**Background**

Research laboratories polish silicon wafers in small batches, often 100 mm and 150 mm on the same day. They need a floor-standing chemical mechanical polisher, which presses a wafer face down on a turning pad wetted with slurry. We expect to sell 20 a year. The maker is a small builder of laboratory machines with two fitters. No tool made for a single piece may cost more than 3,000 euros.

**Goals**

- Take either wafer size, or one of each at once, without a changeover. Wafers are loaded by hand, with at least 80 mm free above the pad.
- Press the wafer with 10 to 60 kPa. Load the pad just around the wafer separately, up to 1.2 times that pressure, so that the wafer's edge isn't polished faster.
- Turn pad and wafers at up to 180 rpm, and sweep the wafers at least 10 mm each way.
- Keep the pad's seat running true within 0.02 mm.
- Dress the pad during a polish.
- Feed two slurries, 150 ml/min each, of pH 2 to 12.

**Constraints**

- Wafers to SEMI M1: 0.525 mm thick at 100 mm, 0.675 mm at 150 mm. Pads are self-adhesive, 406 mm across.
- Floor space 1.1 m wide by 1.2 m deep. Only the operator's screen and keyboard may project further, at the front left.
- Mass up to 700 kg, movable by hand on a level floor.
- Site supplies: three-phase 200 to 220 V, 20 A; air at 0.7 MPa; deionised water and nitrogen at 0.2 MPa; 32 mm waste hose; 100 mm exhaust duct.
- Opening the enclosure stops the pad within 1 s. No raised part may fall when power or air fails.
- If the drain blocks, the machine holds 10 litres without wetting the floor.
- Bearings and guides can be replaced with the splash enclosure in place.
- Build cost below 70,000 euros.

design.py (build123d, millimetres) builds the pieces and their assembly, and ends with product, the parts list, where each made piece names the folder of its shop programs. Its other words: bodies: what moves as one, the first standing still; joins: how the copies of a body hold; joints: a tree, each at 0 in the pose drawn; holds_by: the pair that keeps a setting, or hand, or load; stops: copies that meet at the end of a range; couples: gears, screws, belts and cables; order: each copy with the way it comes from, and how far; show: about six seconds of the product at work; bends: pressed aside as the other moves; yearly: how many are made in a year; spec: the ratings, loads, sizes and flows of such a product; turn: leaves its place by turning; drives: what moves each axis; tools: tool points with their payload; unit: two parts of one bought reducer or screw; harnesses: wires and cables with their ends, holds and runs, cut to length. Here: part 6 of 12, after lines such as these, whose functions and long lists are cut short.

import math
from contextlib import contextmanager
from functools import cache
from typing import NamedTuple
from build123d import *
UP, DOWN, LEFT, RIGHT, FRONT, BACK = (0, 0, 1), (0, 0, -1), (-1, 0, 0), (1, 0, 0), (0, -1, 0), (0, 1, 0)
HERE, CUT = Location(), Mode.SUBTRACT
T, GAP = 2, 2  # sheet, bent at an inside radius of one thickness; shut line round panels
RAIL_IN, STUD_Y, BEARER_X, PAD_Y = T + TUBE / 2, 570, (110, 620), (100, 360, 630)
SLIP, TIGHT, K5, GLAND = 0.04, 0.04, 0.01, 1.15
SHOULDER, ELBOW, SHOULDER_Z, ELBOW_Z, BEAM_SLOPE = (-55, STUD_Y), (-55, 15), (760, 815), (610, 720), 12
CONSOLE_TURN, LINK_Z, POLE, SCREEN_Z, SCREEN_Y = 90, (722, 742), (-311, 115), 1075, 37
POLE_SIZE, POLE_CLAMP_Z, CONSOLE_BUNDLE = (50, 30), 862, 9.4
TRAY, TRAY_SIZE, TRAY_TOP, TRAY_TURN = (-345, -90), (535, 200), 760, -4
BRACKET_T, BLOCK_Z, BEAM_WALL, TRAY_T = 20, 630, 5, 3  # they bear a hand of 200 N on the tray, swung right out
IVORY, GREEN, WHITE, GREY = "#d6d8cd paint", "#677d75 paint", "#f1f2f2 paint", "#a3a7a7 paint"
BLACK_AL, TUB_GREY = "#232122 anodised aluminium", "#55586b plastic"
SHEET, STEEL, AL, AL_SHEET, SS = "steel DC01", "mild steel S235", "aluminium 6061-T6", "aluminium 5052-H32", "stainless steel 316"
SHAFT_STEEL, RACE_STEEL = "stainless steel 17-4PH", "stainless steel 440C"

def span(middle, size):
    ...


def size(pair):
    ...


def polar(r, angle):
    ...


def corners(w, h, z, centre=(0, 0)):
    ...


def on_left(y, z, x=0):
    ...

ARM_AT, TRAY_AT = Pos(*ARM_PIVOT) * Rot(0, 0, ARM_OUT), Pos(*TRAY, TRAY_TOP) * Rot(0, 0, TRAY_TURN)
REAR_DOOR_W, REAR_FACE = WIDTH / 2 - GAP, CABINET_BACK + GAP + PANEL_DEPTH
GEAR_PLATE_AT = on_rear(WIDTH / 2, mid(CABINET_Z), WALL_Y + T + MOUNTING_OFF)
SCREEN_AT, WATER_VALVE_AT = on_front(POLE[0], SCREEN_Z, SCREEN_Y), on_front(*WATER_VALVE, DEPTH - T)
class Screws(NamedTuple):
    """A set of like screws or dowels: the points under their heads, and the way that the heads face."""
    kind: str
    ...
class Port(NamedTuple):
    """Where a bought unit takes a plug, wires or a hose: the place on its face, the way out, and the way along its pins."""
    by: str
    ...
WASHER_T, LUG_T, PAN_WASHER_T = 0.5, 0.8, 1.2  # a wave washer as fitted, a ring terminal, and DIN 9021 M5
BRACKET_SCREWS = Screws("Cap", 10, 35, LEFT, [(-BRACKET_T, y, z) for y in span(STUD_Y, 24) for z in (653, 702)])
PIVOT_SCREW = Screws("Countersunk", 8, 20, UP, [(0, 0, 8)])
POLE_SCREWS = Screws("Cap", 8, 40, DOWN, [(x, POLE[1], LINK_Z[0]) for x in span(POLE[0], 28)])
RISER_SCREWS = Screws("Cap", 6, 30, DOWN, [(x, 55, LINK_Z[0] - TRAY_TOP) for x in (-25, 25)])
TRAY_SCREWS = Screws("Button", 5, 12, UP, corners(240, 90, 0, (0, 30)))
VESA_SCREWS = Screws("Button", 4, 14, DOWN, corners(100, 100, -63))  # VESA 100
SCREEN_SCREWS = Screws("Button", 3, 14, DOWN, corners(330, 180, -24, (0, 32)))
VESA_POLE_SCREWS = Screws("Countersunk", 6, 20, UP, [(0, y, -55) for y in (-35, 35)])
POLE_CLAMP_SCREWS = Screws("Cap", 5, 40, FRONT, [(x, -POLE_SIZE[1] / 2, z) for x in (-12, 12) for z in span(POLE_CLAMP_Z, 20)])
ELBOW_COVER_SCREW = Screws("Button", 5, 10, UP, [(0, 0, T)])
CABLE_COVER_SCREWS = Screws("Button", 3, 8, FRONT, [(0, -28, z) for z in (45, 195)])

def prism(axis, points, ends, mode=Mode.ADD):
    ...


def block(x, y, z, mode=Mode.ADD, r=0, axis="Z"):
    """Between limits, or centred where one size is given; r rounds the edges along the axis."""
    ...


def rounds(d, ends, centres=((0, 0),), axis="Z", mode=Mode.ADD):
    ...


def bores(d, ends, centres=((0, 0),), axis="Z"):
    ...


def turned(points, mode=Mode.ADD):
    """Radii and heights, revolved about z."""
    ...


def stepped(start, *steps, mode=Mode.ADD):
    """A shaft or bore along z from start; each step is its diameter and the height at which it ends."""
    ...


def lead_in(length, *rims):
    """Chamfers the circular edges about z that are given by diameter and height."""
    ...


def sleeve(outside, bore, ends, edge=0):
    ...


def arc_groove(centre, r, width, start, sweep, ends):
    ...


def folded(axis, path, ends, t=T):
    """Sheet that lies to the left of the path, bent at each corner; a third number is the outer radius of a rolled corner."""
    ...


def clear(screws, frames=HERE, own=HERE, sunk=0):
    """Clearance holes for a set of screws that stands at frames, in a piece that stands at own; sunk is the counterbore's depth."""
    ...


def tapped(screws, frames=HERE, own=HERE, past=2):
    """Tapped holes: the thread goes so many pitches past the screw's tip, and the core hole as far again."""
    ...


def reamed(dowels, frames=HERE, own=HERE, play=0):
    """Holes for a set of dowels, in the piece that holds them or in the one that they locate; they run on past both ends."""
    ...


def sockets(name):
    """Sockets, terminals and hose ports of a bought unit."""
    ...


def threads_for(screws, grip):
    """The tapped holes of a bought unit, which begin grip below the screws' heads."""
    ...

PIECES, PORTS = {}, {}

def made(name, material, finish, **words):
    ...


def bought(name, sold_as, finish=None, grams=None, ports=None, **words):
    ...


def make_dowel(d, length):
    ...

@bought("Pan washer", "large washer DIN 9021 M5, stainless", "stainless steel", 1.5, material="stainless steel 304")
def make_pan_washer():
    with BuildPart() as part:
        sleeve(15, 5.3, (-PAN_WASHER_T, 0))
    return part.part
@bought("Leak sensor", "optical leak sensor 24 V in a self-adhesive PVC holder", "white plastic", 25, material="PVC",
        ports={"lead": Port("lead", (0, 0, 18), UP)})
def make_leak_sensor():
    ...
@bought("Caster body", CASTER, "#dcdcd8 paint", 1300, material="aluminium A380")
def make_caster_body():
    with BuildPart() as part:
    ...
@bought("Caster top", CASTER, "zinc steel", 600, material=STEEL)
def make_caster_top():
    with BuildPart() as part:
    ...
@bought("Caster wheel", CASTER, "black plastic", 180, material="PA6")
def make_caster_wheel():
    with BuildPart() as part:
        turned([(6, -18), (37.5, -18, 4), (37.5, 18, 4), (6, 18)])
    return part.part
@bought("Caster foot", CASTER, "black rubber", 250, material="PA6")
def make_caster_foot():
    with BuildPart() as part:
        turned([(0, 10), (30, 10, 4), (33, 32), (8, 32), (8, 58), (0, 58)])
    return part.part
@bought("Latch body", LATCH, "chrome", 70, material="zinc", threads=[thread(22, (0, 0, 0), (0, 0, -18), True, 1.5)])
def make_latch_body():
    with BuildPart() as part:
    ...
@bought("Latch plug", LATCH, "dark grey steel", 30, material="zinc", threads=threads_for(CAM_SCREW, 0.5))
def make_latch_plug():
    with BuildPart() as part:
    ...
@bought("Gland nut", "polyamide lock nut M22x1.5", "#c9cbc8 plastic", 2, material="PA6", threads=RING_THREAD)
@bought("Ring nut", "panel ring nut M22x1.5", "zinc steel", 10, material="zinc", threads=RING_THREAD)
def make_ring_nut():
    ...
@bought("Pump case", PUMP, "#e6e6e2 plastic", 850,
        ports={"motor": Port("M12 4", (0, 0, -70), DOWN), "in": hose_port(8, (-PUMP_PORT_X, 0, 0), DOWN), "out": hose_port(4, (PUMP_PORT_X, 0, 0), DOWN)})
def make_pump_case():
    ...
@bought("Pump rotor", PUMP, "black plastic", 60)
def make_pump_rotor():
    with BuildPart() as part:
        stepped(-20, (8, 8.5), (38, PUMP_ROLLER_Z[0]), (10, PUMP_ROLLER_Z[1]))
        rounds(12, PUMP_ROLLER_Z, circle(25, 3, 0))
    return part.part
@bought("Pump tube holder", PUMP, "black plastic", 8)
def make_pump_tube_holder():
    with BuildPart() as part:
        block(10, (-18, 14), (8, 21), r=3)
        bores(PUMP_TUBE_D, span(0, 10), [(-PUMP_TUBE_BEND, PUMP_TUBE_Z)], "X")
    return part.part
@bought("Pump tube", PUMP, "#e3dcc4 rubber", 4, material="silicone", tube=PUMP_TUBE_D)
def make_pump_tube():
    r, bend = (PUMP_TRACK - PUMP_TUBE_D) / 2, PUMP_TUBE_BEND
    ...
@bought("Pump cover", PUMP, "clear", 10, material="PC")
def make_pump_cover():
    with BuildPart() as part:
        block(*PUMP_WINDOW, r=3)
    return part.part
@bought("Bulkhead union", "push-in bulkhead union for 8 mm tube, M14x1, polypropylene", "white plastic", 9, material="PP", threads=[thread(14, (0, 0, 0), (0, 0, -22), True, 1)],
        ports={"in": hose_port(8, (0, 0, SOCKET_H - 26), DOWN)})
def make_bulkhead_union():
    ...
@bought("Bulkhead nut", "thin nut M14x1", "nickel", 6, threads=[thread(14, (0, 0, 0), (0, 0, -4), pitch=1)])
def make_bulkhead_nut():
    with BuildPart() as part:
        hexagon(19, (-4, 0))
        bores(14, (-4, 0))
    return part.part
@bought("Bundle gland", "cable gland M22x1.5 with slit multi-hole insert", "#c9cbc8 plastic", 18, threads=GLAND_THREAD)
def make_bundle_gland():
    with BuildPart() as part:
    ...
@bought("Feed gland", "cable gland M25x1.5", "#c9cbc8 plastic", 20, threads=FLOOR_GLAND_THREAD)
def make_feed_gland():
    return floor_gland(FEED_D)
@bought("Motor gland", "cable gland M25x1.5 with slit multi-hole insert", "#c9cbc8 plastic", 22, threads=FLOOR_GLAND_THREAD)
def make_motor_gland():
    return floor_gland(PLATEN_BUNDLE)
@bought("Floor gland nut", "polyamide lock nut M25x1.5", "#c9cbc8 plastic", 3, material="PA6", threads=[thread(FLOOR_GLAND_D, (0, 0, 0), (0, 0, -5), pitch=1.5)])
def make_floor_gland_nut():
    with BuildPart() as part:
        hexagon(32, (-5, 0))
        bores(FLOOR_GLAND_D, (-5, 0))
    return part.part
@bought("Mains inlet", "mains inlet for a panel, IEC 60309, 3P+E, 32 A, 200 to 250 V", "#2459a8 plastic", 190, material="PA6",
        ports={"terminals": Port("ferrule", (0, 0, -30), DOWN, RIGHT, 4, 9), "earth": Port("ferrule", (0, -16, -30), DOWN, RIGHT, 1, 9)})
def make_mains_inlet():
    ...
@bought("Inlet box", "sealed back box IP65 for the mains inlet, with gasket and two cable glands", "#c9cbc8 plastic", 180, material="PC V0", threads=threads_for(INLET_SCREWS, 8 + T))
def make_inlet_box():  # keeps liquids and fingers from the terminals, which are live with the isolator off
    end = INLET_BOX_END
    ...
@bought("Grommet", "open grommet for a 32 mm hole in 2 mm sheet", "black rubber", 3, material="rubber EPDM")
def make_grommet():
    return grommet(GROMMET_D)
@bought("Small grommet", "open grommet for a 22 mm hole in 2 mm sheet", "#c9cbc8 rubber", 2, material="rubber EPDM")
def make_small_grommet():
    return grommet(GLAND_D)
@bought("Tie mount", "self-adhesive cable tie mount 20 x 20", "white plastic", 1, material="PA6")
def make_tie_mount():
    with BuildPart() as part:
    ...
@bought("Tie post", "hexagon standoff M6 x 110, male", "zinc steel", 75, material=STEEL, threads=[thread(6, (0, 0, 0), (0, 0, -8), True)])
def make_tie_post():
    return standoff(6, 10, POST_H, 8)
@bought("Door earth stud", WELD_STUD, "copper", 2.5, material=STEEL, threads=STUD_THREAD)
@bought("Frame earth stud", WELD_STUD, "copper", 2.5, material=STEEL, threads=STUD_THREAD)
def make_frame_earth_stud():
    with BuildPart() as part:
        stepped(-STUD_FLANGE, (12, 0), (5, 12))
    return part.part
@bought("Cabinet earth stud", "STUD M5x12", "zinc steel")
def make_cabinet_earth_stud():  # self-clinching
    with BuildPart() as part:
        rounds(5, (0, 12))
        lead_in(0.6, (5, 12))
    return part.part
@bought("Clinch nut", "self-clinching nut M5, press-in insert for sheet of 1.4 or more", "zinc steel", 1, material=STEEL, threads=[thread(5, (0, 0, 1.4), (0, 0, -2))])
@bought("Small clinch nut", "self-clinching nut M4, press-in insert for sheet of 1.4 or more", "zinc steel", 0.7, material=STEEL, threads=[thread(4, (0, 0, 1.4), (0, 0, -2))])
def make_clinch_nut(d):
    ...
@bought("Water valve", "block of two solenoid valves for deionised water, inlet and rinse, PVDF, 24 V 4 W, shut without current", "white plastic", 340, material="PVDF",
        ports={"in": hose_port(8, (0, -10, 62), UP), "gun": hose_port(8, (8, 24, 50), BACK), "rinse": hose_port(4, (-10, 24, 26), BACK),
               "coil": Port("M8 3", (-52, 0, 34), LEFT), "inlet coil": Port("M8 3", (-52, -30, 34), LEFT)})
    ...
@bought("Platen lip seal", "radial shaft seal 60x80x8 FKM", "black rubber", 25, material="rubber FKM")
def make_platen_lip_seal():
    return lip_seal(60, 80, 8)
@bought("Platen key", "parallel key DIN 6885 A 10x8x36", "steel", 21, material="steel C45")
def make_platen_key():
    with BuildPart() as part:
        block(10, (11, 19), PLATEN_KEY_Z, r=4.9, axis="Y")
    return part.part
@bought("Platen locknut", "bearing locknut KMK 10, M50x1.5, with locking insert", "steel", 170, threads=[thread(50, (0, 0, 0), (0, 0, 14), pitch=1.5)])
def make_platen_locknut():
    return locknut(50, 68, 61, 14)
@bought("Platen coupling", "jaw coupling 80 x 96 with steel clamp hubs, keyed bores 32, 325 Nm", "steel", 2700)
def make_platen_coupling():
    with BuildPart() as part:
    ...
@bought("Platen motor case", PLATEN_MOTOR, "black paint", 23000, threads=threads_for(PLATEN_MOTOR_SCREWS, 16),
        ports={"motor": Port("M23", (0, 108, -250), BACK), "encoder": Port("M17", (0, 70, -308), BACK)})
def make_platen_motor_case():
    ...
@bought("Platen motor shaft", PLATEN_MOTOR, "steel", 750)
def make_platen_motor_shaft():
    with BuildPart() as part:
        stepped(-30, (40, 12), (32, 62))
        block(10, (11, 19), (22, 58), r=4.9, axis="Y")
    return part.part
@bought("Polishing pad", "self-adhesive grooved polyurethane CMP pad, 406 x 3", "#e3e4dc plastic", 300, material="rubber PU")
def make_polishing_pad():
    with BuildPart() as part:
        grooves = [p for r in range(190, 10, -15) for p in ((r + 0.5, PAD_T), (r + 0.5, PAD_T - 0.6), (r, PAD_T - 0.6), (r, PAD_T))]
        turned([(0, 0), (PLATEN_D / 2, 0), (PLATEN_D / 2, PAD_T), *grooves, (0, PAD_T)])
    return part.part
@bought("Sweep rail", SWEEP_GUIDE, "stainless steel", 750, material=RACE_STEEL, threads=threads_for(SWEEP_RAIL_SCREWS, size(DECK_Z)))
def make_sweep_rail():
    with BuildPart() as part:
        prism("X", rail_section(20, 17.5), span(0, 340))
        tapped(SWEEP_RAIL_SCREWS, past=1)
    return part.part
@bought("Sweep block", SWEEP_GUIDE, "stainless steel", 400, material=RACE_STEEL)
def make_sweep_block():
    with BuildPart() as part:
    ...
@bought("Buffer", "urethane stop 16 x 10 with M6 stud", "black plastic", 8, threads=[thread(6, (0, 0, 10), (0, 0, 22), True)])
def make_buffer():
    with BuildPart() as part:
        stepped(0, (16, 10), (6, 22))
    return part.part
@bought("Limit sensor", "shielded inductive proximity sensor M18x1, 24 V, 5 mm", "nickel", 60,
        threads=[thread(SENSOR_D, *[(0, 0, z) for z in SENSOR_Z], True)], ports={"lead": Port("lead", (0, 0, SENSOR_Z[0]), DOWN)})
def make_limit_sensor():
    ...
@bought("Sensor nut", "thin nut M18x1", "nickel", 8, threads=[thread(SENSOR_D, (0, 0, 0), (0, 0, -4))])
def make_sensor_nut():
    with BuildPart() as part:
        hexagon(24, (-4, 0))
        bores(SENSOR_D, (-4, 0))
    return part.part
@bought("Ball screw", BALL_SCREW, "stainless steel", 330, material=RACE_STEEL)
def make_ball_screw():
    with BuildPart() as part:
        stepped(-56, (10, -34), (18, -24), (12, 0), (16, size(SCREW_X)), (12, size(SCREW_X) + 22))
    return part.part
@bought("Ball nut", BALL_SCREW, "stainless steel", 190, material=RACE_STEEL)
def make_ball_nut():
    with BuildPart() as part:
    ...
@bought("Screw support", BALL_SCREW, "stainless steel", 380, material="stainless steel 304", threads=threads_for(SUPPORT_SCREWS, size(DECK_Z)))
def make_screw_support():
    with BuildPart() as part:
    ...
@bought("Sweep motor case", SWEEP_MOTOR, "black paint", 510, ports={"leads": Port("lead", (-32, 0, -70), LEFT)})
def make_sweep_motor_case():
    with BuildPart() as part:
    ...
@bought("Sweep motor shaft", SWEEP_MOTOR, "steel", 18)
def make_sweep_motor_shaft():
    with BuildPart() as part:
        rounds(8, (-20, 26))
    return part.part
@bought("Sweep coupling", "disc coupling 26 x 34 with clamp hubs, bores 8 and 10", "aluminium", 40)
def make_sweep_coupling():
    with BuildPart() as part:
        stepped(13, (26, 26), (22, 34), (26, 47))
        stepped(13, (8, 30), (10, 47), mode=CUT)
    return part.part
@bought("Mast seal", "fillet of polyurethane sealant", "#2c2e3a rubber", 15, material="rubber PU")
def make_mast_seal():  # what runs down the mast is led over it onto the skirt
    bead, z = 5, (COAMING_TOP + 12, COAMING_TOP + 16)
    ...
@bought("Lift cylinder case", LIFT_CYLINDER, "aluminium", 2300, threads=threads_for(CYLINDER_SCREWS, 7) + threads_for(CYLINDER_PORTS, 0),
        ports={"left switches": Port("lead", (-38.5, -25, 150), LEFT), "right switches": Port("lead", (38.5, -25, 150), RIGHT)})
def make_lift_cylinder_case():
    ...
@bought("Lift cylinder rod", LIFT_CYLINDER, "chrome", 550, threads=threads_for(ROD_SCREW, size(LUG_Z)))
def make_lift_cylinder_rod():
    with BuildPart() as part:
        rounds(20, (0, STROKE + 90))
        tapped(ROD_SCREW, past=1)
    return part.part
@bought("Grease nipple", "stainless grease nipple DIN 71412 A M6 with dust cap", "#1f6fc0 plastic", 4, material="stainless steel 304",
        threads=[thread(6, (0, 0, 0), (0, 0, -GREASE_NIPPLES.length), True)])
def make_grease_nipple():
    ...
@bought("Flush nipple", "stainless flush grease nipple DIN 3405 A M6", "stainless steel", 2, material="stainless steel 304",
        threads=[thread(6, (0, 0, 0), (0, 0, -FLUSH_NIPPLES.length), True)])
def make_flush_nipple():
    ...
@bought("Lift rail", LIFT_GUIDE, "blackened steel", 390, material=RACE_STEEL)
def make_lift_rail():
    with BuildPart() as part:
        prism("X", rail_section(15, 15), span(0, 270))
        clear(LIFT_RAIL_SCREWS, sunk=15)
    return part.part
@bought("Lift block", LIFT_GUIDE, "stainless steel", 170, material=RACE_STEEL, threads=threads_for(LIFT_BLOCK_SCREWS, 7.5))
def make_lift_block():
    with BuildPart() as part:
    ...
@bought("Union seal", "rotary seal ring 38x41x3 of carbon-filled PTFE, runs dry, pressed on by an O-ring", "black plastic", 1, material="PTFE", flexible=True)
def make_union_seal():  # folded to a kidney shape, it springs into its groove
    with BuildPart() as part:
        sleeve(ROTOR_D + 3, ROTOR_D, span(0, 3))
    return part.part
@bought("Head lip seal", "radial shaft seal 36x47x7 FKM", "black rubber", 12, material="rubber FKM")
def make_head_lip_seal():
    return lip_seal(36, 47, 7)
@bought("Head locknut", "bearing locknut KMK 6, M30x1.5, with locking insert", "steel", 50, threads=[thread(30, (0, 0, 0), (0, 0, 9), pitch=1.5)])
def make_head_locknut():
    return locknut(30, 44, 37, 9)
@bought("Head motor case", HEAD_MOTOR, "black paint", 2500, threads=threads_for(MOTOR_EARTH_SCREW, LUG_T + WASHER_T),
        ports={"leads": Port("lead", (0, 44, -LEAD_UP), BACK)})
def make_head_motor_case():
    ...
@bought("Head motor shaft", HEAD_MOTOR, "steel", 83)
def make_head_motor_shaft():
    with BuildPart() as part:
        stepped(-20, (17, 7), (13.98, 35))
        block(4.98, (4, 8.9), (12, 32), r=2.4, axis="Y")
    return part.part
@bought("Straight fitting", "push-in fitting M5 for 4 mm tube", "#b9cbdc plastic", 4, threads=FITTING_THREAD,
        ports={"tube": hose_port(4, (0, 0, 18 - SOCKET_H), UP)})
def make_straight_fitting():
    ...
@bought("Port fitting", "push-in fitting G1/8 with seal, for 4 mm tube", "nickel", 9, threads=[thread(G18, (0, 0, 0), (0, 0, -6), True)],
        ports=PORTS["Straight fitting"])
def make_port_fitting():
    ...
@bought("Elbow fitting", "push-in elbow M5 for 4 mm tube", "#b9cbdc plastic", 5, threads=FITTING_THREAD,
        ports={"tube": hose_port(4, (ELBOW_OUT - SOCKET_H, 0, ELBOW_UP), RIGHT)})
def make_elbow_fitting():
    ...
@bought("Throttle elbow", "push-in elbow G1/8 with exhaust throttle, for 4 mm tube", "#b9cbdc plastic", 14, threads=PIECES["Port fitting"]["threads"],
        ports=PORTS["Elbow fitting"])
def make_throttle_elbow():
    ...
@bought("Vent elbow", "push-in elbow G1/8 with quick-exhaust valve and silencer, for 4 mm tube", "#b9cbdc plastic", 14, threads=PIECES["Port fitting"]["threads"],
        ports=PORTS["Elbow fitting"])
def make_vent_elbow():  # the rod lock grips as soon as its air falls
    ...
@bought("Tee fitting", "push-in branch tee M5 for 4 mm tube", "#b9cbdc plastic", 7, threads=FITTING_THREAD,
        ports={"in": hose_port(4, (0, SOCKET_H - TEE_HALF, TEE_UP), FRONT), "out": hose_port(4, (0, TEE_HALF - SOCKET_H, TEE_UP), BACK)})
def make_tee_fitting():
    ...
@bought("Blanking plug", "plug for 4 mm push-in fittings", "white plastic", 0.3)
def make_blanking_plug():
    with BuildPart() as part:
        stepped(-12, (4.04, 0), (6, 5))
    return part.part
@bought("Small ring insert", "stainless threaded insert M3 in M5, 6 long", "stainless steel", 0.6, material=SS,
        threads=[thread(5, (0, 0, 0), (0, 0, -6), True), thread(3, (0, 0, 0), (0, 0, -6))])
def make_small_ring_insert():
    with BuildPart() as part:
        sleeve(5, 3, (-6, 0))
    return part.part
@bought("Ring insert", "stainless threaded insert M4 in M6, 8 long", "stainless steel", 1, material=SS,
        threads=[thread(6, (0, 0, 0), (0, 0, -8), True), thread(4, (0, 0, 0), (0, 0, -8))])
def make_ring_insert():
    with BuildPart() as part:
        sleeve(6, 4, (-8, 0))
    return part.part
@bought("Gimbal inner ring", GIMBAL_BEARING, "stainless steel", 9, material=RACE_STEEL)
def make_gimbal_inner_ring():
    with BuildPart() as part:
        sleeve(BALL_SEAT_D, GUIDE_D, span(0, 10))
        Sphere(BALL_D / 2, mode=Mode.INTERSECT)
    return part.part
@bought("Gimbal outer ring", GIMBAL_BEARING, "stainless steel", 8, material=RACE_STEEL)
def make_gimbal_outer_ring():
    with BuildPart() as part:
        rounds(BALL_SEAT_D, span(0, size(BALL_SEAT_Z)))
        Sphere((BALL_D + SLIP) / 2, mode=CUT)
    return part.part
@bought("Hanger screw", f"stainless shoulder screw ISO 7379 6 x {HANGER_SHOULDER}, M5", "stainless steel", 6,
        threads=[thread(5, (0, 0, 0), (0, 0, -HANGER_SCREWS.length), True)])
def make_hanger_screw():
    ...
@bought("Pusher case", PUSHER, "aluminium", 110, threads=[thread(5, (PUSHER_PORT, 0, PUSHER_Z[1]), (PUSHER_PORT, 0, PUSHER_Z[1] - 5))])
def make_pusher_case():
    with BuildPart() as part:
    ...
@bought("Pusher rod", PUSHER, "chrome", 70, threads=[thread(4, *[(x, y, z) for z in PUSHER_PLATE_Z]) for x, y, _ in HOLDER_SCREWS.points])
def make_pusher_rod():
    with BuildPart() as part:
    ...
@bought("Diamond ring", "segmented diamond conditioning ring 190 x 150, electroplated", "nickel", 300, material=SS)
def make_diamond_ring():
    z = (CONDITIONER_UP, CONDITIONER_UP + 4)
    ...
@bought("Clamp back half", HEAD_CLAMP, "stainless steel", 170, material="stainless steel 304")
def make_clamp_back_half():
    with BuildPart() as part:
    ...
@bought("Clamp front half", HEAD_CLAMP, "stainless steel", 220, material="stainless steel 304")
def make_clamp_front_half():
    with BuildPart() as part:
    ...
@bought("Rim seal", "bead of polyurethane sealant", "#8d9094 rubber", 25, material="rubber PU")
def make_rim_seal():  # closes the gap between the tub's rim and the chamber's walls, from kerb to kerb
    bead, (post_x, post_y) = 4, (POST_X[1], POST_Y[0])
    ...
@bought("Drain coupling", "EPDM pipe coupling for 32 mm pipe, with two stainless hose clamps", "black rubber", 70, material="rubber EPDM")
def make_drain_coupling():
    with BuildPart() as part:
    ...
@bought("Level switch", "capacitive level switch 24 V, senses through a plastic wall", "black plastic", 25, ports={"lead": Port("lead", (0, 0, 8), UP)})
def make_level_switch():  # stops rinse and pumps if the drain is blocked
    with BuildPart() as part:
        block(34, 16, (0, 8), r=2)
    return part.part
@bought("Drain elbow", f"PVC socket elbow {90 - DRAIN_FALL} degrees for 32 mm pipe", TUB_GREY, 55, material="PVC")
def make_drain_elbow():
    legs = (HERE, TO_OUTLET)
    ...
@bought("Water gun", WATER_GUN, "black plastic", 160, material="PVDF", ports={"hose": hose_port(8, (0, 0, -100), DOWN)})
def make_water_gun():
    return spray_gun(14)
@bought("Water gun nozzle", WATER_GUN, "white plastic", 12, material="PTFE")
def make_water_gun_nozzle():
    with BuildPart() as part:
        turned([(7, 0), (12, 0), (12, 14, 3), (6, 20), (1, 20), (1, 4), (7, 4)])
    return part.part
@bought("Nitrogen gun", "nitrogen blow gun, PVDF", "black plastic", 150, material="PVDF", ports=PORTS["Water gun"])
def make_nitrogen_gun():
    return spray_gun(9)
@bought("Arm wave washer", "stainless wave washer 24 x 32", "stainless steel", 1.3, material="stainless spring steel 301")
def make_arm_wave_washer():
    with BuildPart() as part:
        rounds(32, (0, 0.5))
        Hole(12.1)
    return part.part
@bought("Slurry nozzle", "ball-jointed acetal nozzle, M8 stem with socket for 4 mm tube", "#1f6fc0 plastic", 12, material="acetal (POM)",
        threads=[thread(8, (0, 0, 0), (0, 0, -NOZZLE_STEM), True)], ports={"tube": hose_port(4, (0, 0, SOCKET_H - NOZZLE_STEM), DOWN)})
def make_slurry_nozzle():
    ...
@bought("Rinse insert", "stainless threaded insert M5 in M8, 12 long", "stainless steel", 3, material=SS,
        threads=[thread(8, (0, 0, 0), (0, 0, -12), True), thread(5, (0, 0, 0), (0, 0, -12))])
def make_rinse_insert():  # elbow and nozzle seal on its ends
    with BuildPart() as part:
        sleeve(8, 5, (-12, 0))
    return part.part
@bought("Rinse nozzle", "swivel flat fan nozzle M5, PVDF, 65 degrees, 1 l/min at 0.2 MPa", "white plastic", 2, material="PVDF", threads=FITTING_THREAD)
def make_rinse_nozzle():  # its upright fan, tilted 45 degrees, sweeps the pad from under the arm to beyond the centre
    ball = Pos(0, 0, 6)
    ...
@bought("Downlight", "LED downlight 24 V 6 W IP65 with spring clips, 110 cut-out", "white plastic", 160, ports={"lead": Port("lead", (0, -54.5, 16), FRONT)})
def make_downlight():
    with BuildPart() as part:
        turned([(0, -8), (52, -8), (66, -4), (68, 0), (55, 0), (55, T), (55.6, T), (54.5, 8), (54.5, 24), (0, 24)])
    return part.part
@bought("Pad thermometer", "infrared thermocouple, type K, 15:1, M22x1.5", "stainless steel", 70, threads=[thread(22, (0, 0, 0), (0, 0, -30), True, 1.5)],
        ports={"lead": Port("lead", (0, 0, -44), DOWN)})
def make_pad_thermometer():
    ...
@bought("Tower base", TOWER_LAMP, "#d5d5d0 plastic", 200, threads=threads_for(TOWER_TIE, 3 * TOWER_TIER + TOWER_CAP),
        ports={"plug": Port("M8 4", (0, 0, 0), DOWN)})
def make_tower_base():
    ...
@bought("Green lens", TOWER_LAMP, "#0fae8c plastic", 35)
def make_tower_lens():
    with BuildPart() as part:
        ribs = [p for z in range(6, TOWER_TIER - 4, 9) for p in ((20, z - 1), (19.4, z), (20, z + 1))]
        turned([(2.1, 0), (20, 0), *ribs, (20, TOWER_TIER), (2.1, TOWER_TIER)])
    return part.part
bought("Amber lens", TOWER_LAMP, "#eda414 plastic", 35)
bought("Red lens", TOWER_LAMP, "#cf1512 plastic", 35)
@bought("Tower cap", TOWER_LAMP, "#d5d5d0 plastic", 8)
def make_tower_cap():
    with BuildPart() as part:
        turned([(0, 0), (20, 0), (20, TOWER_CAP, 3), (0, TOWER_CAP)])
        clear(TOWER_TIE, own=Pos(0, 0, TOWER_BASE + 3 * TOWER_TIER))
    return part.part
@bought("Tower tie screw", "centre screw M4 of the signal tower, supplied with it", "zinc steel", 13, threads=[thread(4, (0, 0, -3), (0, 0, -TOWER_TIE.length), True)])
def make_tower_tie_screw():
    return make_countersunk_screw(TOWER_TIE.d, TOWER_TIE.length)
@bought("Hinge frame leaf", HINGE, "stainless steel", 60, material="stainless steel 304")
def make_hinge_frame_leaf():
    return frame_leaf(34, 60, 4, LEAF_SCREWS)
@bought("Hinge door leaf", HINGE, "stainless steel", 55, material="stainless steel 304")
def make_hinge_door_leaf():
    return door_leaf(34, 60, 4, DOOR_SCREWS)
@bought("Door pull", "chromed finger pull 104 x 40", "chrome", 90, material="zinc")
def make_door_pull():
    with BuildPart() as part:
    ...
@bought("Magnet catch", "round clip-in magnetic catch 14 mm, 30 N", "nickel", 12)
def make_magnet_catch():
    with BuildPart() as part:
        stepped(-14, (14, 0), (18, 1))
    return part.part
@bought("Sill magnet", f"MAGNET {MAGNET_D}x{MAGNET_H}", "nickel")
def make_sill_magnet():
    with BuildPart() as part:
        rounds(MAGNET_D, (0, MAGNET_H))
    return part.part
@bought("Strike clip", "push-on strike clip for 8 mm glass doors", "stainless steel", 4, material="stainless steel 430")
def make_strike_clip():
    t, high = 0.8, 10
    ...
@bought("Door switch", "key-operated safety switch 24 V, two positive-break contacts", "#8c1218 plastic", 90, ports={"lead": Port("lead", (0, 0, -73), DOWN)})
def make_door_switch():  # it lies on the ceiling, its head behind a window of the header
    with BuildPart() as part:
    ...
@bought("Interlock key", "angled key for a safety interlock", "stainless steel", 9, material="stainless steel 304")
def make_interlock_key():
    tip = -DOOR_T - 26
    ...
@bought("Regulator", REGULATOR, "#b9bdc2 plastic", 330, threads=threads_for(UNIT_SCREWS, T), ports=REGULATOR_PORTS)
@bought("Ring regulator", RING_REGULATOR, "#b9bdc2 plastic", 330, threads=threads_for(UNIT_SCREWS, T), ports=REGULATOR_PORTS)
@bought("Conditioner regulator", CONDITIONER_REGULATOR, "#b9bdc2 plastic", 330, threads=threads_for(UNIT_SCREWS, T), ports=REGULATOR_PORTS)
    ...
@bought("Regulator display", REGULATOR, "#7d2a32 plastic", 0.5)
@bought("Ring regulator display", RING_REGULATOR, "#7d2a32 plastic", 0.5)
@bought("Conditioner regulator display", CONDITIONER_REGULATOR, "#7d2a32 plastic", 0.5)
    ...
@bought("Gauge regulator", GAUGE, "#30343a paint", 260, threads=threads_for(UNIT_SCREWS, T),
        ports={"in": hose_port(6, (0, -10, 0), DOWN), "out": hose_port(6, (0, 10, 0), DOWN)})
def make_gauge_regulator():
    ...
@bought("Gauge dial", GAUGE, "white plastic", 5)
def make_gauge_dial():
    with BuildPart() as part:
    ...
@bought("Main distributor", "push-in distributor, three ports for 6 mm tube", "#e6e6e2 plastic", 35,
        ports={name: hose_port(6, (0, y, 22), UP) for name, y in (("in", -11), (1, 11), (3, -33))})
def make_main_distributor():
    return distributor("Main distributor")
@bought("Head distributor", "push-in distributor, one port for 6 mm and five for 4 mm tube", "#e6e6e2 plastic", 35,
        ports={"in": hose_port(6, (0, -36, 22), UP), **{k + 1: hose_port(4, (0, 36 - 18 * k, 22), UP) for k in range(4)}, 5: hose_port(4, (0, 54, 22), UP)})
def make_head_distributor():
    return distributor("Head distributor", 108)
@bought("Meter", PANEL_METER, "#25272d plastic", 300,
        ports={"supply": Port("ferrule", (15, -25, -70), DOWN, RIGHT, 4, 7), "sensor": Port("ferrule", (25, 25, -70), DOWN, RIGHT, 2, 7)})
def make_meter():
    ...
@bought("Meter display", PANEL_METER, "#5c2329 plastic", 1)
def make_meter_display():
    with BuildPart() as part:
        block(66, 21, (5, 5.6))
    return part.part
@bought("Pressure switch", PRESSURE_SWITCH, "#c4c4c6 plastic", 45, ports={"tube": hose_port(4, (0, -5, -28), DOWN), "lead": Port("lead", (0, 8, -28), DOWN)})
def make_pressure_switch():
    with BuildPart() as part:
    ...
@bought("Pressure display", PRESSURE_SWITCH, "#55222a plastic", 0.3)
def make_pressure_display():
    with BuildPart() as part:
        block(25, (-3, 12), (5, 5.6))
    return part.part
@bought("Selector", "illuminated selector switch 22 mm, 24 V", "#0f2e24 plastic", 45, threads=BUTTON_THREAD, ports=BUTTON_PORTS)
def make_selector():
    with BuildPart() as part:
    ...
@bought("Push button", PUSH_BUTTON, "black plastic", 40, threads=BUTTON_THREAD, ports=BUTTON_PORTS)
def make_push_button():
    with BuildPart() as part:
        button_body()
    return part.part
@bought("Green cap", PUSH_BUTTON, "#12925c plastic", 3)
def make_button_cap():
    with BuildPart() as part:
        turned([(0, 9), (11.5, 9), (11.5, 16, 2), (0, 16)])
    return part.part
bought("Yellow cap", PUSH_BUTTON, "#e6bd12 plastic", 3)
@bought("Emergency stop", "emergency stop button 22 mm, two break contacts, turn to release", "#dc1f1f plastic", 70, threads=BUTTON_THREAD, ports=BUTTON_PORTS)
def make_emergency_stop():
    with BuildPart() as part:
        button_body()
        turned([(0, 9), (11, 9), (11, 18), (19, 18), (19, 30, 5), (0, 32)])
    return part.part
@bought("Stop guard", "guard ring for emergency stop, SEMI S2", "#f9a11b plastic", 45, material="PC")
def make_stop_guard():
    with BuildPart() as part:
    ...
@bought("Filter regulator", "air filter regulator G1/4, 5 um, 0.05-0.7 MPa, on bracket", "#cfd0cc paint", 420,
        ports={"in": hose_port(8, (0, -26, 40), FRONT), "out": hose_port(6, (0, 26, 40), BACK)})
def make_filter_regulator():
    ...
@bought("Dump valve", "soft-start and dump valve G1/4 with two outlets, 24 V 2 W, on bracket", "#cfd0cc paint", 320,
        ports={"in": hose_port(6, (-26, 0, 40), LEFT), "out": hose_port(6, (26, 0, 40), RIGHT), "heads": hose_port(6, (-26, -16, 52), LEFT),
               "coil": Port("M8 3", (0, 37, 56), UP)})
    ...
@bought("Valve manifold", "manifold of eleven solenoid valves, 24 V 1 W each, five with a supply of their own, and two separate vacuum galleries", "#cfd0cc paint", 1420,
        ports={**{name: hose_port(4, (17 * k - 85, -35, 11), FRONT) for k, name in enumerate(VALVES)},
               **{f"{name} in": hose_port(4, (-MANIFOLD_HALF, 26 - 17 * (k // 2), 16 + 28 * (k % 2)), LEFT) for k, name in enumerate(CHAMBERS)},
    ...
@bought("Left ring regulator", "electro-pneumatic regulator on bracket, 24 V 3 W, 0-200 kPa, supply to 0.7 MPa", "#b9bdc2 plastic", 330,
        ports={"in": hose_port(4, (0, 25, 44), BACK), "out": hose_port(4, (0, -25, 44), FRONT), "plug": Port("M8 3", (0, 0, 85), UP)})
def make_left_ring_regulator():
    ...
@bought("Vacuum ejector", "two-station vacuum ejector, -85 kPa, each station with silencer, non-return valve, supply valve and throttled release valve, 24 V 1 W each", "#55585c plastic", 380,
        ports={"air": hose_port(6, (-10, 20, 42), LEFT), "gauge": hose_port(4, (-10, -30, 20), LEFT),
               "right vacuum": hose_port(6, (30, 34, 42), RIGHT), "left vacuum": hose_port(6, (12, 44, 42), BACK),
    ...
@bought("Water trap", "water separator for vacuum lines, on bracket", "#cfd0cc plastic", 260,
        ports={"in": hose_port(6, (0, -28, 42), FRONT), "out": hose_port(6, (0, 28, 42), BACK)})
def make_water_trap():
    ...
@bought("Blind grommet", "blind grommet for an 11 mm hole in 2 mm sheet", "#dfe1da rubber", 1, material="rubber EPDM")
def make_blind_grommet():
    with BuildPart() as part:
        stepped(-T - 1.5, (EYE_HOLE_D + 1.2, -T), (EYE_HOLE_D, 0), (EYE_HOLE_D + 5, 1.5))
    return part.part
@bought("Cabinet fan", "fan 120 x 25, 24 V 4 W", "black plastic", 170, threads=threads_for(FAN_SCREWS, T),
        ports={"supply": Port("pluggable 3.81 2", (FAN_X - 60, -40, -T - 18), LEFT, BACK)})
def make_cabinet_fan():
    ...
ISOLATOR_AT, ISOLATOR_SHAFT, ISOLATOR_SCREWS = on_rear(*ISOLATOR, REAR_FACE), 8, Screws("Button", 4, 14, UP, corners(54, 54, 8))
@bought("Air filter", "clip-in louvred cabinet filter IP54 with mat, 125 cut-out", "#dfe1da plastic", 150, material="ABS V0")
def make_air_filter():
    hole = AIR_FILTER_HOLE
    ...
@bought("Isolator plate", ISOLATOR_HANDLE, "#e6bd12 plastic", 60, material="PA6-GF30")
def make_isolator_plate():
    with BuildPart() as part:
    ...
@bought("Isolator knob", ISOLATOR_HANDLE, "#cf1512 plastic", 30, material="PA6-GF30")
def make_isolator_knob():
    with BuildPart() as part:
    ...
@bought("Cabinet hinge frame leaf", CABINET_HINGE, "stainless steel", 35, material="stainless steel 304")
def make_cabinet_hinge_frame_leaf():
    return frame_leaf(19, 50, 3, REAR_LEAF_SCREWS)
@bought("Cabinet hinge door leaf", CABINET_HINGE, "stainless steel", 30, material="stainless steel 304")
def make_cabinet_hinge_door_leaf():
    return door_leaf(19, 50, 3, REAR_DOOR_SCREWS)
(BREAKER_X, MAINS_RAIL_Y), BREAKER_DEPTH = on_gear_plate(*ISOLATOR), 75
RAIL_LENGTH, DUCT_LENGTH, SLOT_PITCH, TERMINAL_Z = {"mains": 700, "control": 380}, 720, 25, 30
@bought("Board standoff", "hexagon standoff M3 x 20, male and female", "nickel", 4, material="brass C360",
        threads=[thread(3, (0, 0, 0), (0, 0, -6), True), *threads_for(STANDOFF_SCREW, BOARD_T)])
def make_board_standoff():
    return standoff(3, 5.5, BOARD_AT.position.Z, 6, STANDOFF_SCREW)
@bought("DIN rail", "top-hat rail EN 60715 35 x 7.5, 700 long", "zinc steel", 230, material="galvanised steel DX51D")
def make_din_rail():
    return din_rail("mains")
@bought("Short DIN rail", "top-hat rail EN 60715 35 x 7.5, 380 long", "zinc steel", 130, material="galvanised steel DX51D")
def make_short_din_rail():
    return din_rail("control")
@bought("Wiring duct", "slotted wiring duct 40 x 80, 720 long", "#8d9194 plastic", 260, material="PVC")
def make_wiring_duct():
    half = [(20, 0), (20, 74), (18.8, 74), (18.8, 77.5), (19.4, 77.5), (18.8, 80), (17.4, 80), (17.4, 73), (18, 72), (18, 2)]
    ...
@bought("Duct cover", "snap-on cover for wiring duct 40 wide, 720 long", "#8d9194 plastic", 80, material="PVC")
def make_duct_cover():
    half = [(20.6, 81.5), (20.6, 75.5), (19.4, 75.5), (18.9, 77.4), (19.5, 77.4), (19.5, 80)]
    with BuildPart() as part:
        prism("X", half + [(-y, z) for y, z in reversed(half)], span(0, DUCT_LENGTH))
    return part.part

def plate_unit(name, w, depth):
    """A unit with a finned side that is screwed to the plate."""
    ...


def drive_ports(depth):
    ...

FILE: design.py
@bought("Platen drive", "servo drive 200 V 3500 W with field bus, safe torque off, dynamic brake and a switched 24 V output", "#33363b plastic", 2400,
        ports={**drive_ports(170), **{name: Port("ferrule", (0, -75, z), FRONT, RIGHT, 4, 8) for name, z in (("mains", TERMINAL_Z), ("motor", 115))}})
def make_platen_drive():
    return plate_unit("Platen drive", 105, 170)


@bought("Small drive", "servo drive 200 V 400 W with field bus, safe torque off and dynamic brake", "#33363b plastic", 1000, ports=drive_ports(150))
def make_small_drive():
    return plate_unit("Small drive", 45, 150)


def terminals(h, pitch, top, bottom=None, shift=0):
    return {"top": Port("ferrule", (0, h / 2, TERMINAL_Z), BACK, RIGHT, top, pitch), "bottom": Port("ferrule", (shift, -h / 2, TERMINAL_Z), FRONT, RIGHT, bottom or top, pitch)}


@bought("Power supply", "power supply 24 V 240 W", "aluminium", 1000, ports=terminals(150, 7.5, 2, 3))
def make_power_supply():
    return plate_unit("Power supply", 63, 120)


def rail_unit(name, w, h, depth, lever=0):
    """A unit that clips onto the top-hat rail, with a shoulder of terminals above and below."""
    with BuildPart() as part:
        block(w, h, (3, 0.75 * depth))
        block(w, 0.55 * h, (3, depth))
        block(w, 34, (3, 6.5), CUT)
        block(w, 35, (6.5, 7.5), CUT)
        if lever:
            prism("X", [(-4, depth), (8, depth), (13, depth + 10, 1), (8, depth + 12, 1)], span(0, lever))
        sockets(name)
    return part.part


INLET_BLOCK, STRIP_BLOCK, EARTH_BLOCK = ("four feed-through terminals 6 mm2, rail clip", "eight feed-through terminals 2.5 mm2 with three comb bridges, rail clip",
                                         "earth terminal block 4 mm2, nine ways, rail clip")
BLOCK_SIZE, BAR_SECTION, COMB_AT = 50, (4.8, 6), [Pos(6 * k, 8 * (k - 1)) for k in range(3)]  # each comb gives one phase to two of the small drives
BAR_Z = span(TERMINAL_Z, BAR_SECTION[1])

def terminal_ways(name, row="top"):
    port = PORTS[name][row]
    return [Pos(port.at[0] + port.size * (k - (port.ways - 1) / 2), 0) for k in range(port.ways)]


def terminal_block(name, w, combs=()):
    """The insulating body, with a pocket for each way's current bar."""
    with BuildPart() as part:
        add(rail_unit(name, w, BLOCK_SIZE, BLOCK_SIZE))
        for at in terminal_ways(name):
            block(span(at.position.X, BAR_SECTION[0]), BLOCK_SIZE - 2, BAR_Z, CUT)
        for at in combs:
            add(at * make_comb_bridge(), mode=CUT)
    return part.part


@bought("Inlet current bar", INLET_BLOCK, "nickel", 10, material="brass C260")
@bought("Strip current bar", STRIP_BLOCK, "nickel", 10, material="brass C260")
def make_current_bar():
    with BuildPart() as part:
        block(BAR_SECTION[0], BLOCK_SIZE - 2, BAR_Z)
        for end in span(0, BLOCK_SIZE):
            bores(3.6, span(end, 22), [(0, TERMINAL_Z)], "Y")
    return part.part


@bought("Inlet terminals", INLET_BLOCK, "#9a9c9e plastic", 50, ports=terminals(BLOCK_SIZE, 8, 4))
def make_inlet_terminals():
    return terminal_block("Inlet terminals", 34)


ISOLATOR_SOCKET = ISOLATOR_SHAFT + 0.2  # takes the drawn bar with its plating
ISOLATOR_SET_SCREW = Screws("Set", 5, 16, BACK, [(0, ISOLATOR_SHAFT / 2 + 16, BREAKER_DEPTH + 12)])


@bought("Main breaker", "earth-leakage circuit breaker and rotary isolator, 3 poles, 20 A, rail clip", "#d9d9d6 plastic", 480, ports=terminals(85, 18, 3),
        threads=threads_for(ISOLATOR_SET_SCREW, 2))
def make_main_breaker():
    hub = (BREAKER_DEPTH, BREAKER_DEPTH + 20)
    with BuildPart() as part:
        add(rail_unit("Main breaker", 72, 85, BREAKER_DEPTH))
        rounds(36, hub)
        block(ISOLATOR_SOCKET, ISOLATOR_SOCKET, hub, CUT)
        tapped(ISOLATOR_SET_SCREW, past=1)
    return part.part


@made("Isolator shaft", STEEL, "zinc steel")
def make_isolator_shaft():
    with BuildPart() as part:
        block(ISOLATOR_SHAFT, ISOLATOR_SHAFT, (GEAR_PLATE_AT.position.Y + BREAKER_DEPTH - REAR_FACE, -12), r=1)
    return part.part


@bought("Branch breaker", "circuit breaker, 2 poles, 10 A, rail clip", "#d9d9d6 plastic", 230, ports=terminals(85, 18, 2))
def make_branch_breaker():
    return rail_unit("Branch breaker", 36, 85, 75, 32)


@bought("Drive breaker", "circuit breaker, 3 poles, 10 A, rail clip", "#d9d9d6 plastic", 340, ports=terminals(85, 18, 3))
def make_drive_breaker():
    return rail_unit("Drive breaker", 54, 85, 75, 50)


@bought("Mains filter", "three-phase mains filter 250 V 20 A, rail clip", "aluminium", 650, ports=terminals(110, 10, 4, 3))
def make_mains_filter():
    return rail_unit("Mains filter", 65, 110, 80)


@bought("Contactor", "contactor, 3 poles, 25 A, coil 24 V, mirror contact, rail clip", "#55585c plastic", 520,
        ports={**terminals(85, 12, 3), "coil": Port("ferrule", (0, 42.5, 46), BACK, RIGHT, 4, 6)})
def make_contactor():
    return rail_unit("Contactor", 45, 85, 100)


@bought("Terminal strip", STRIP_BLOCK, "#9a9c9e plastic", 60, ports=terminals(BLOCK_SIZE, 6, 8, 5, -9))
def make_terminal_strip():
    return terminal_block("Terminal strip", 52, COMB_AT)


@bought("Comb bridge", STRIP_BLOCK, "copper", 2, material="copper")
def make_comb_bridge():
    with BuildPart() as part:
        block(21, 1.5, (BAR_Z[1] + 8, BAR_Z[1] + 12))
        for x in (-9, 9):
            block(span(x, 3), 1.5, (BAR_Z[1], BAR_Z[1] + 8))
    return part.part


def earth_bar(mode=Mode.ADD):
    block(BLOCK_SIZE - 2, BLOCK_SIZE - 2, BAR_Z, mode)
    for y in (-15, 15):
        block(20, span(y, 2), (7.5, BAR_Z[0]), mode)  # feet that bear on the rail


@bought("Earth terminals", EARTH_BLOCK, "#7fb241 plastic", 60, ports=terminals(BLOCK_SIZE, 7, 7, 2))
def make_earth_terminals():
    with BuildPart() as part:
        add(rail_unit("Earth terminals", 52, BLOCK_SIZE, BLOCK_SIZE))
        earth_bar(CUT)
    return part.part


@bought("Earth bar", EARTH_BLOCK, "brass", 120, material="brass C260")
def make_earth_bar():
    with BuildPart() as part:
        earth_bar()
        for row, end in zip(("bottom", "top"), span(0, BLOCK_SIZE)):
            bores(4, span(end, 22), [(at.position.X, TERMINAL_Z) for at in terminal_ways("Earth terminals", row)], "Y")
    return part.part


TERMINAL_METAL = {"Inlet terminals": {"Inlet current bar": terminal_ways("Inlet terminals")}, "Earth terminals": {"Earth bar": [HERE]},
                  "Terminal strip": {"Strip current bar": terminal_ways("Terminal strip"), "Comb bridge": COMB_AT}}


@bought("Safety relay", "safety relay for a stop button and two doors, two channels, 24 V, rail clip", "#e3c21c plastic", 380,
        ports={"stop": Port("pluggable 3.81 6", (-28, -50, TERMINAL_Z), FRONT, RIGHT), "supply": Port("pluggable 3.81 7", (0, -50, TERMINAL_Z), FRONT, RIGHT),
               "contactors": Port("pluggable 3.81 8", (32, -50, TERMINAL_Z), FRONT, RIGHT), "doors": Port("pluggable 3.81 9", (0, 50, TERMINAL_Z), BACK, RIGHT)})
def make_safety_relay():
    return rail_unit("Safety relay", 100, 100, 90)


@bought("Controller", "programmable controller 24 V with Ethernet, field bus and analogue outputs, rail clip", "#33363b plastic", 900,
        ports={"signals": Port("D-sub 44", (-55, 0, 88), UP, RIGHT), "bus": Port("RJ45", (40, 0, 88), UP, RIGHT), "network": Port("RJ45", (100, 0, 40), RIGHT, BACK)})
def make_controller():
    return rail_unit("Controller", 200, 90, 88)


# Console

STOP_R, STOP_ANGLES, ELBOW_STOP_TURN, PIVOT_D, PIVOT_IN = 19, (-70, 70), 135, 20, 28
STOP_PIN_HOLE = 7.98
STOP_PINS = Screws("Dowel", 8, 30, UP, [(*polar(STOP_R, a), 8) for a in STOP_ANGLES])  # on the face that carries a pivot
SHOULDER_AT, ELBOW_AT = Pos(*SHOULDER, SHOULDER_Z[0] - 2), Pos(*ELBOW, ELBOW_Z[1]) * Rot(0, 0, ELBOW_STOP_TURN)
ELBOW_COVER_AT = on_left(ELBOW[1] + 5, ELBOW_Z[0] + 24, ELBOW[0] - 25)
BEAM_AT = Pos(SHOULDER[0], SHOULDER[1] - 25, SHOULDER_Z[0] + 26) * Rot(90 + BEAM_SLOPE, 0, 0)


@made("Console bracket", AL, GREY)
def make_console_bracket():
    top, nose = SHOULDER_Z[0] - 2, SHOULDER[0] - 25
    with BuildPart() as part:
        prism("Y", [(0, 640), (0, top), (nose, top), (nose, top - 36), (-BRACKET_T, top - 36, 11), (-BRACKET_T, 640)], span(STUD_Y, 50))
        fillet(part.edges().filter_by(Axis.Z).group_by(Axis.X)[0], 24)
        bores(PIVOT_D, (top - PIVOT_IN - 2, top), [SHOULDER])
        reamed(STOP_PINS._replace(d=STOP_PIN_HOLE), SHOULDER_AT)
        clear(BRACKET_SCREWS)
    return part.part


def console_pivot(eye):
    """Pressed into its holder below z = 0; above it stand the friction washer, the eye and a wave washer"""
    top = 2 + size(eye) + WASHER_T
    with BuildPart() as part:
        stepped(-PIVOT_IN, (PIVOT_D + TIGHT, 0), (PIVOT_D - SLIP, top))
        lead_in(1, (PIVOT_D, -PIVOT_IN), (PIVOT_D, top))
        tapped(PIVOT_SCREW, Pos(0, 0, top))
    return part.part


@made("Shoulder pivot", SHAFT_STEEL, "stainless steel")
def make_shoulder_pivot():
    return console_pivot(SHOULDER_Z)


@made("Elbow pivot", SHAFT_STEEL, "stainless steel")
def make_elbow_pivot():
    return console_pivot(LINK_Z)


@bought("Pivot bush", "wrapped bronze bush with PTFE lining 20 x 23 x 20, ISO 3547", "bronze", 16, material="phosphor bronze")
def make_pivot_bush():
    with BuildPart() as part:
        sleeve(23 + TIGHT, PIVOT_D, (0, 20), 0.4)
    return part.part


@bought("Pivot wave washer", "stainless wave washer 20 x 27", "stainless steel", 1, material="stainless spring steel 301")
def make_pivot_wave_washer():
    with BuildPart() as part:
        sleeve(27, 20.4, (0, WASHER_T))
    return part.part


@made("Pivot cap", "brass C360", "brass")
def make_pivot_cap():
    with BuildPart() as part:
        turned([(0, 0), (14, 0), (14, 8, 1.5), (0, 8)])
        clear(PIVOT_SCREW)
    return part.part


@made("Friction washer", "acetal (POM)", "black plastic")
def make_friction_washer():
    with BuildPart() as part:
        rounds(29, (-2, 0))
        bores(20.4, (-2, 0))
    return part.part


@bought("Stop pin", "hardened stainless dowel pin ISO 8734 8 x 30", "stainless steel", 12, material=RACE_STEEL)
def make_stop_pin():
    return make_dowel(STOP_PINS.d + 0.015, STOP_PINS.length)


def stop_grooves(centre, face, turn):
    for angle in STOP_ANGLES:
        arc_groove(centre, STOP_R, STOP_PINS.d + 0.1, angle + turn, CONSOLE_TURN, (face, face + 7))


@made("Shoulder knuckle", AL, GREY)
def make_shoulder_knuckle():
    with BuildPart() as part:
        prism("Z", [(-25, -25), (25, -25), (25, 25, 24), (-25, 25, 24)], SHOULDER_Z)
        bores(23, SHOULDER_Z)
        stop_grooves((0, 0), SHOULDER_Z[0], 0)
    return part.part


@made("Elbow knuckle", AL, "#c6c7bf paint")
def make_elbow_knuckle():
    top = ELBOW_Z[1]
    with BuildPart() as part:
        prism("Z", [(-25, -25, 12), (25, -25, 12), (25, 25), (-25, 25)], ELBOW_Z)
        bores(PIVOT_D, (top - PIVOT_IN - 2, top))
        reamed(STOP_PINS._replace(d=STOP_PIN_HOLE), ELBOW_AT, Pos(*ELBOW))
        block(10, (-25, -17), (ELBOW_Z[0] + 10, top + 5), CUT, 4.5, "Y")
        tapped(ELBOW_COVER_SCREW, ELBOW_COVER_AT, Pos(*ELBOW))
    return part.part


@made("Elbow cover", "stainless steel 304", "stainless steel")
def make_elbow_cover():
    with BuildPart() as part:
        block(34, 34, (0, T), r=3)
        clear(ELBOW_COVER_SCREW)
    return part.part


@made("Console beam", "aluminium 6063-T6", GREY)
def make_console_beam():
    slope = math.radians(BEAM_SLOPE)
    length, mitre = (SHOULDER[1] - ELBOW[1] - 50) / math.cos(slope), 25 * math.tan(slope)
    with BuildPart() as part:
        prism("X", [(-25, mitre), (25, -mitre), (25, length - mitre), (-25, length + mitre)], span(0, 50))
        block(50 - 2 * BEAM_WALL, 50 - 2 * BEAM_WALL, (-10, length + 10), CUT)
        tapped(CABLE_COVER_SCREWS)
    return part.part


@made("Console cable tray", "PVC", "black plastic")
def make_console_cable_tray():
    with BuildPart() as part:
        block(46, (-50, -25), (15, 225))
        block(40, (-50, -28), (15, 225), CUT)
        clear(CABLE_COVER_SCREWS)
    return part.part


@made("Console link", AL, GREY)
def make_console_link():
    (x, y), (px, py) = ELBOW, POLE
    with BuildPart() as part:
        prism("Z", [(x + 26, y - 26, 24), (x + 26, y + 26, 24), (px + 40, y + 26, 30), (px + 40, py + 22, 10), (px - 45, py + 22, 10),
                    (px - 80, -65, 10), (px + 40, -65, 10), (px + 40, y - 36, 20)], LINK_Z)
        bores(23, LINK_Z, [ELBOW])
        stop_grooves(ELBOW, LINK_Z[0], ELBOW_STOP_TURN - CONSOLE_TURN)
        clear(POLE_SCREWS)
        clear(RISER_SCREWS, TRAY_AT)
    return part.part


@made("Screen pole", AL, "aluminium")
def make_screen_pole():
    z = (LINK_Z[1], SCREEN_Z + 60)
    with BuildPart() as part:
        block(*POLE_SIZE, z, r=6)
        block(10, (-15, -12), (z[0] - 5, SCREEN_Z - 70), CUT, 4.5, "Y")
        tapped(POLE_SCREWS, own=Pos(*POLE))
        tapped(VESA_POLE_SCREWS, SCREEN_AT, Pos(*POLE))
        clear(POLE_CLAMP_SCREWS)
    return part.part


@made("Pole cable clamp", "acetal (POM)", "white plastic")
def make_pole_cable_clamp():  # grips the computer's cables against the back of the pole
    back, z = POLE_SIZE[1] / 2, span(POLE_CLAMP_Z, 34)
    with BuildPart() as part:
        block(38, (back, back + 15), z)
        block(10, (back, back + 9), z, CUT)
        tapped(POLE_CLAMP_SCREWS, past=7)
    return part.part


@made("Screen plate", AL, BLACK_AL)
def make_screen_plate():
    with BuildPart() as part:
        block(120, 120, (-63, -55), r=8)
        clear(VESA_SCREWS)
        clear(VESA_POLE_SCREWS)
    return part.part


PANEL_PC = "15 inch touch panel computer with Bluetooth, 24 V 40 W, VESA 100"


@bought("Computer case", PANEL_PC, "#2d2d2f paint", 2600, threads=threads_for(VESA_SCREWS, 8),
        ports={name: Port(by, (x, -76, -42), FRONT, RIGHT) for name, by, x in (("supply", "pluggable 5.08 2", 44), ("network", "RJ45", 64))})
def make_computer_case():
    with BuildPart() as part:
        block(350, (-76, 140), (-55, -16), r=4)
        tapped(VESA_SCREWS, past=1)
        clear(SCREEN_SCREWS, sunk=31)
        sockets("Computer case")
    return part.part


@bought("Screen bezel", PANEL_PC, "#bfc1bf paint", 1100, threads=threads_for(SCREEN_SCREWS, 8))
def make_screen_bezel():
    with BuildPart() as part:
        block(370, 294, (-16, 0), r=5)
        chamfer(part.edges().group_by(Axis.Z)[-1], 2)
        block(304, 228, (-16, 0), CUT)
        tapped(SCREEN_SCREWS, past=1)
    return part.part


@bought("Screen", PANEL_PC, "#8fb0b8 plastic", 700)
def make_screen():
    with BuildPart() as part:
        block(304, 228, (-16, -2))
    return part.part


@made("Tray riser", AL, BLACK_AL)
def make_tray_riser():
    with BuildPart() as part:
        block(280, (-30, 90), (LINK_Z[1] - TRAY_TOP, -TRAY_T), r=20)
        tapped(RISER_SCREWS)
        tapped(TRAY_SCREWS)
    return part.part


@made("Keyboard tray", AL_SHEET, "#18181a paint")
def make_keyboard_tray():
    (w, h), drop, lip = TRAY_SIZE, 15, 12
    with BuildPart() as part:
        folded("Y", [(w / 2, -drop), (w / 2, 0), (-w / 2, 0), (-w / 2, -drop)], span(0, h - 4 * TRAY_T), TRAY_T)
        folded("X", [(h / 2 - TRAY_T, lip), (h / 2 - TRAY_T, 0), (-h / 2, 0), (-h / 2, -drop)], span(0, w - 4 * TRAY_T), TRAY_T)
        clear(TRAY_SCREWS)
    return part.part


@bought("Keyboard", "cordless keyboard", "#2f373a plastic", 520)
def make_keyboard():
    with BuildPart() as part:
        prism("X", [(-68, 4), (68, 4), (68, 22, 3), (-68, 16, 3)], span(0, 385))
        rounds(14, (0, 4), corners(340, 105, 0))
        for row in range(6):
            with Locations((0, 19 * row - 48, 19 + 0.8 * row)), GridLocations(19, 0, 19, 1):
                Box(15, 15, 8)
    return part.part


@bought("Mouse", "cordless mouse", "#1d1f22 plastic", 90)
def make_mouse():
    with BuildPart() as part:
        for z, w, length, y in ((0, 58, 104, 0), (12, 62, 110, 0), (27, 54, 90, -5), (37, 26, 44, -12)):
            with BuildSketch(Plane.XY.offset(z)), Locations((0, y)):
                Ellipse(w / 2, length / 2)
        loft()
        rounds(18, span(0, 6), [(24, 25)], "X")
    return part.part


# The order of assembly. Each step also places its copies, and gives them their body and joins.

PLACES, BODIES, JOINS, ORDER = {}, {"frame": []}, [], []
_steps, _body = [ORDER], ["frame"]
OUTWARD = "outward"
SCREW_STANDARD = {"Cap": "ISO4762", "Button": "ISO7380", "Countersunk": "ISO10642", "Set": "ISO4026", "Hexagon": "ISO4017"}


def way(frame, direction=UP):
    """A direction of that frame, in the machine's axes."""
    return [round(v, 6) for v in (frame * Pos(*direction)).position - frame.position]


def point(frame, at=(0, 0, 0)):
    return [round(v, 4) for v in (frame * Pos(*at)).position]


@contextmanager
def body(name):
    _body.append(name)
    yield
    _body.pop()


@contextmanager
def bench(name):
    _steps.append([])
    yield
    steps = _steps.pop()
    _steps[-1].append({"group": name, "steps": steps})


@contextmanager
def group(name, come=UP, travel=300, **step):
    """Built on the bench, then put in as one."""
    with bench(name):
        yield
    put([f"@{name}"], come, travel, **step)


def place(name, places=HERE, on=None):
    copies = []
    for at in [places] if isinstance(places, Location) else places:
        PLACES.setdefault(name, []).append(at)
        copies.append(f"{name}-{len(PLACES[name])}")
    BODIES.setdefault(on or _body[-1], []).extend(copies)
    return copies


def put(copies, come=UP, travel=100, **step):
    straight = {"from": list(come), "travel": travel} if _steps[-1] and not {"path", "in_place"} & set(step) else {}
    _steps[-1].append({"put": copies, **straight, **step})


def join(copies, kind, *others):
    JOINS.extend([copy, other, kind] for copy in ([copies] if isinstance(copies, str) else copies) for other in others)


def fit(name, places=HERE, come=UP, travel=100, by=(), **step):
    """One step; by is the kind of join and the copies that it is made to. Gives the last copy's name."""
    copies = place(name, places)
    put(copies, come, travel, **step)
    if by:
        join(copies, *by)
    return copies[-1]
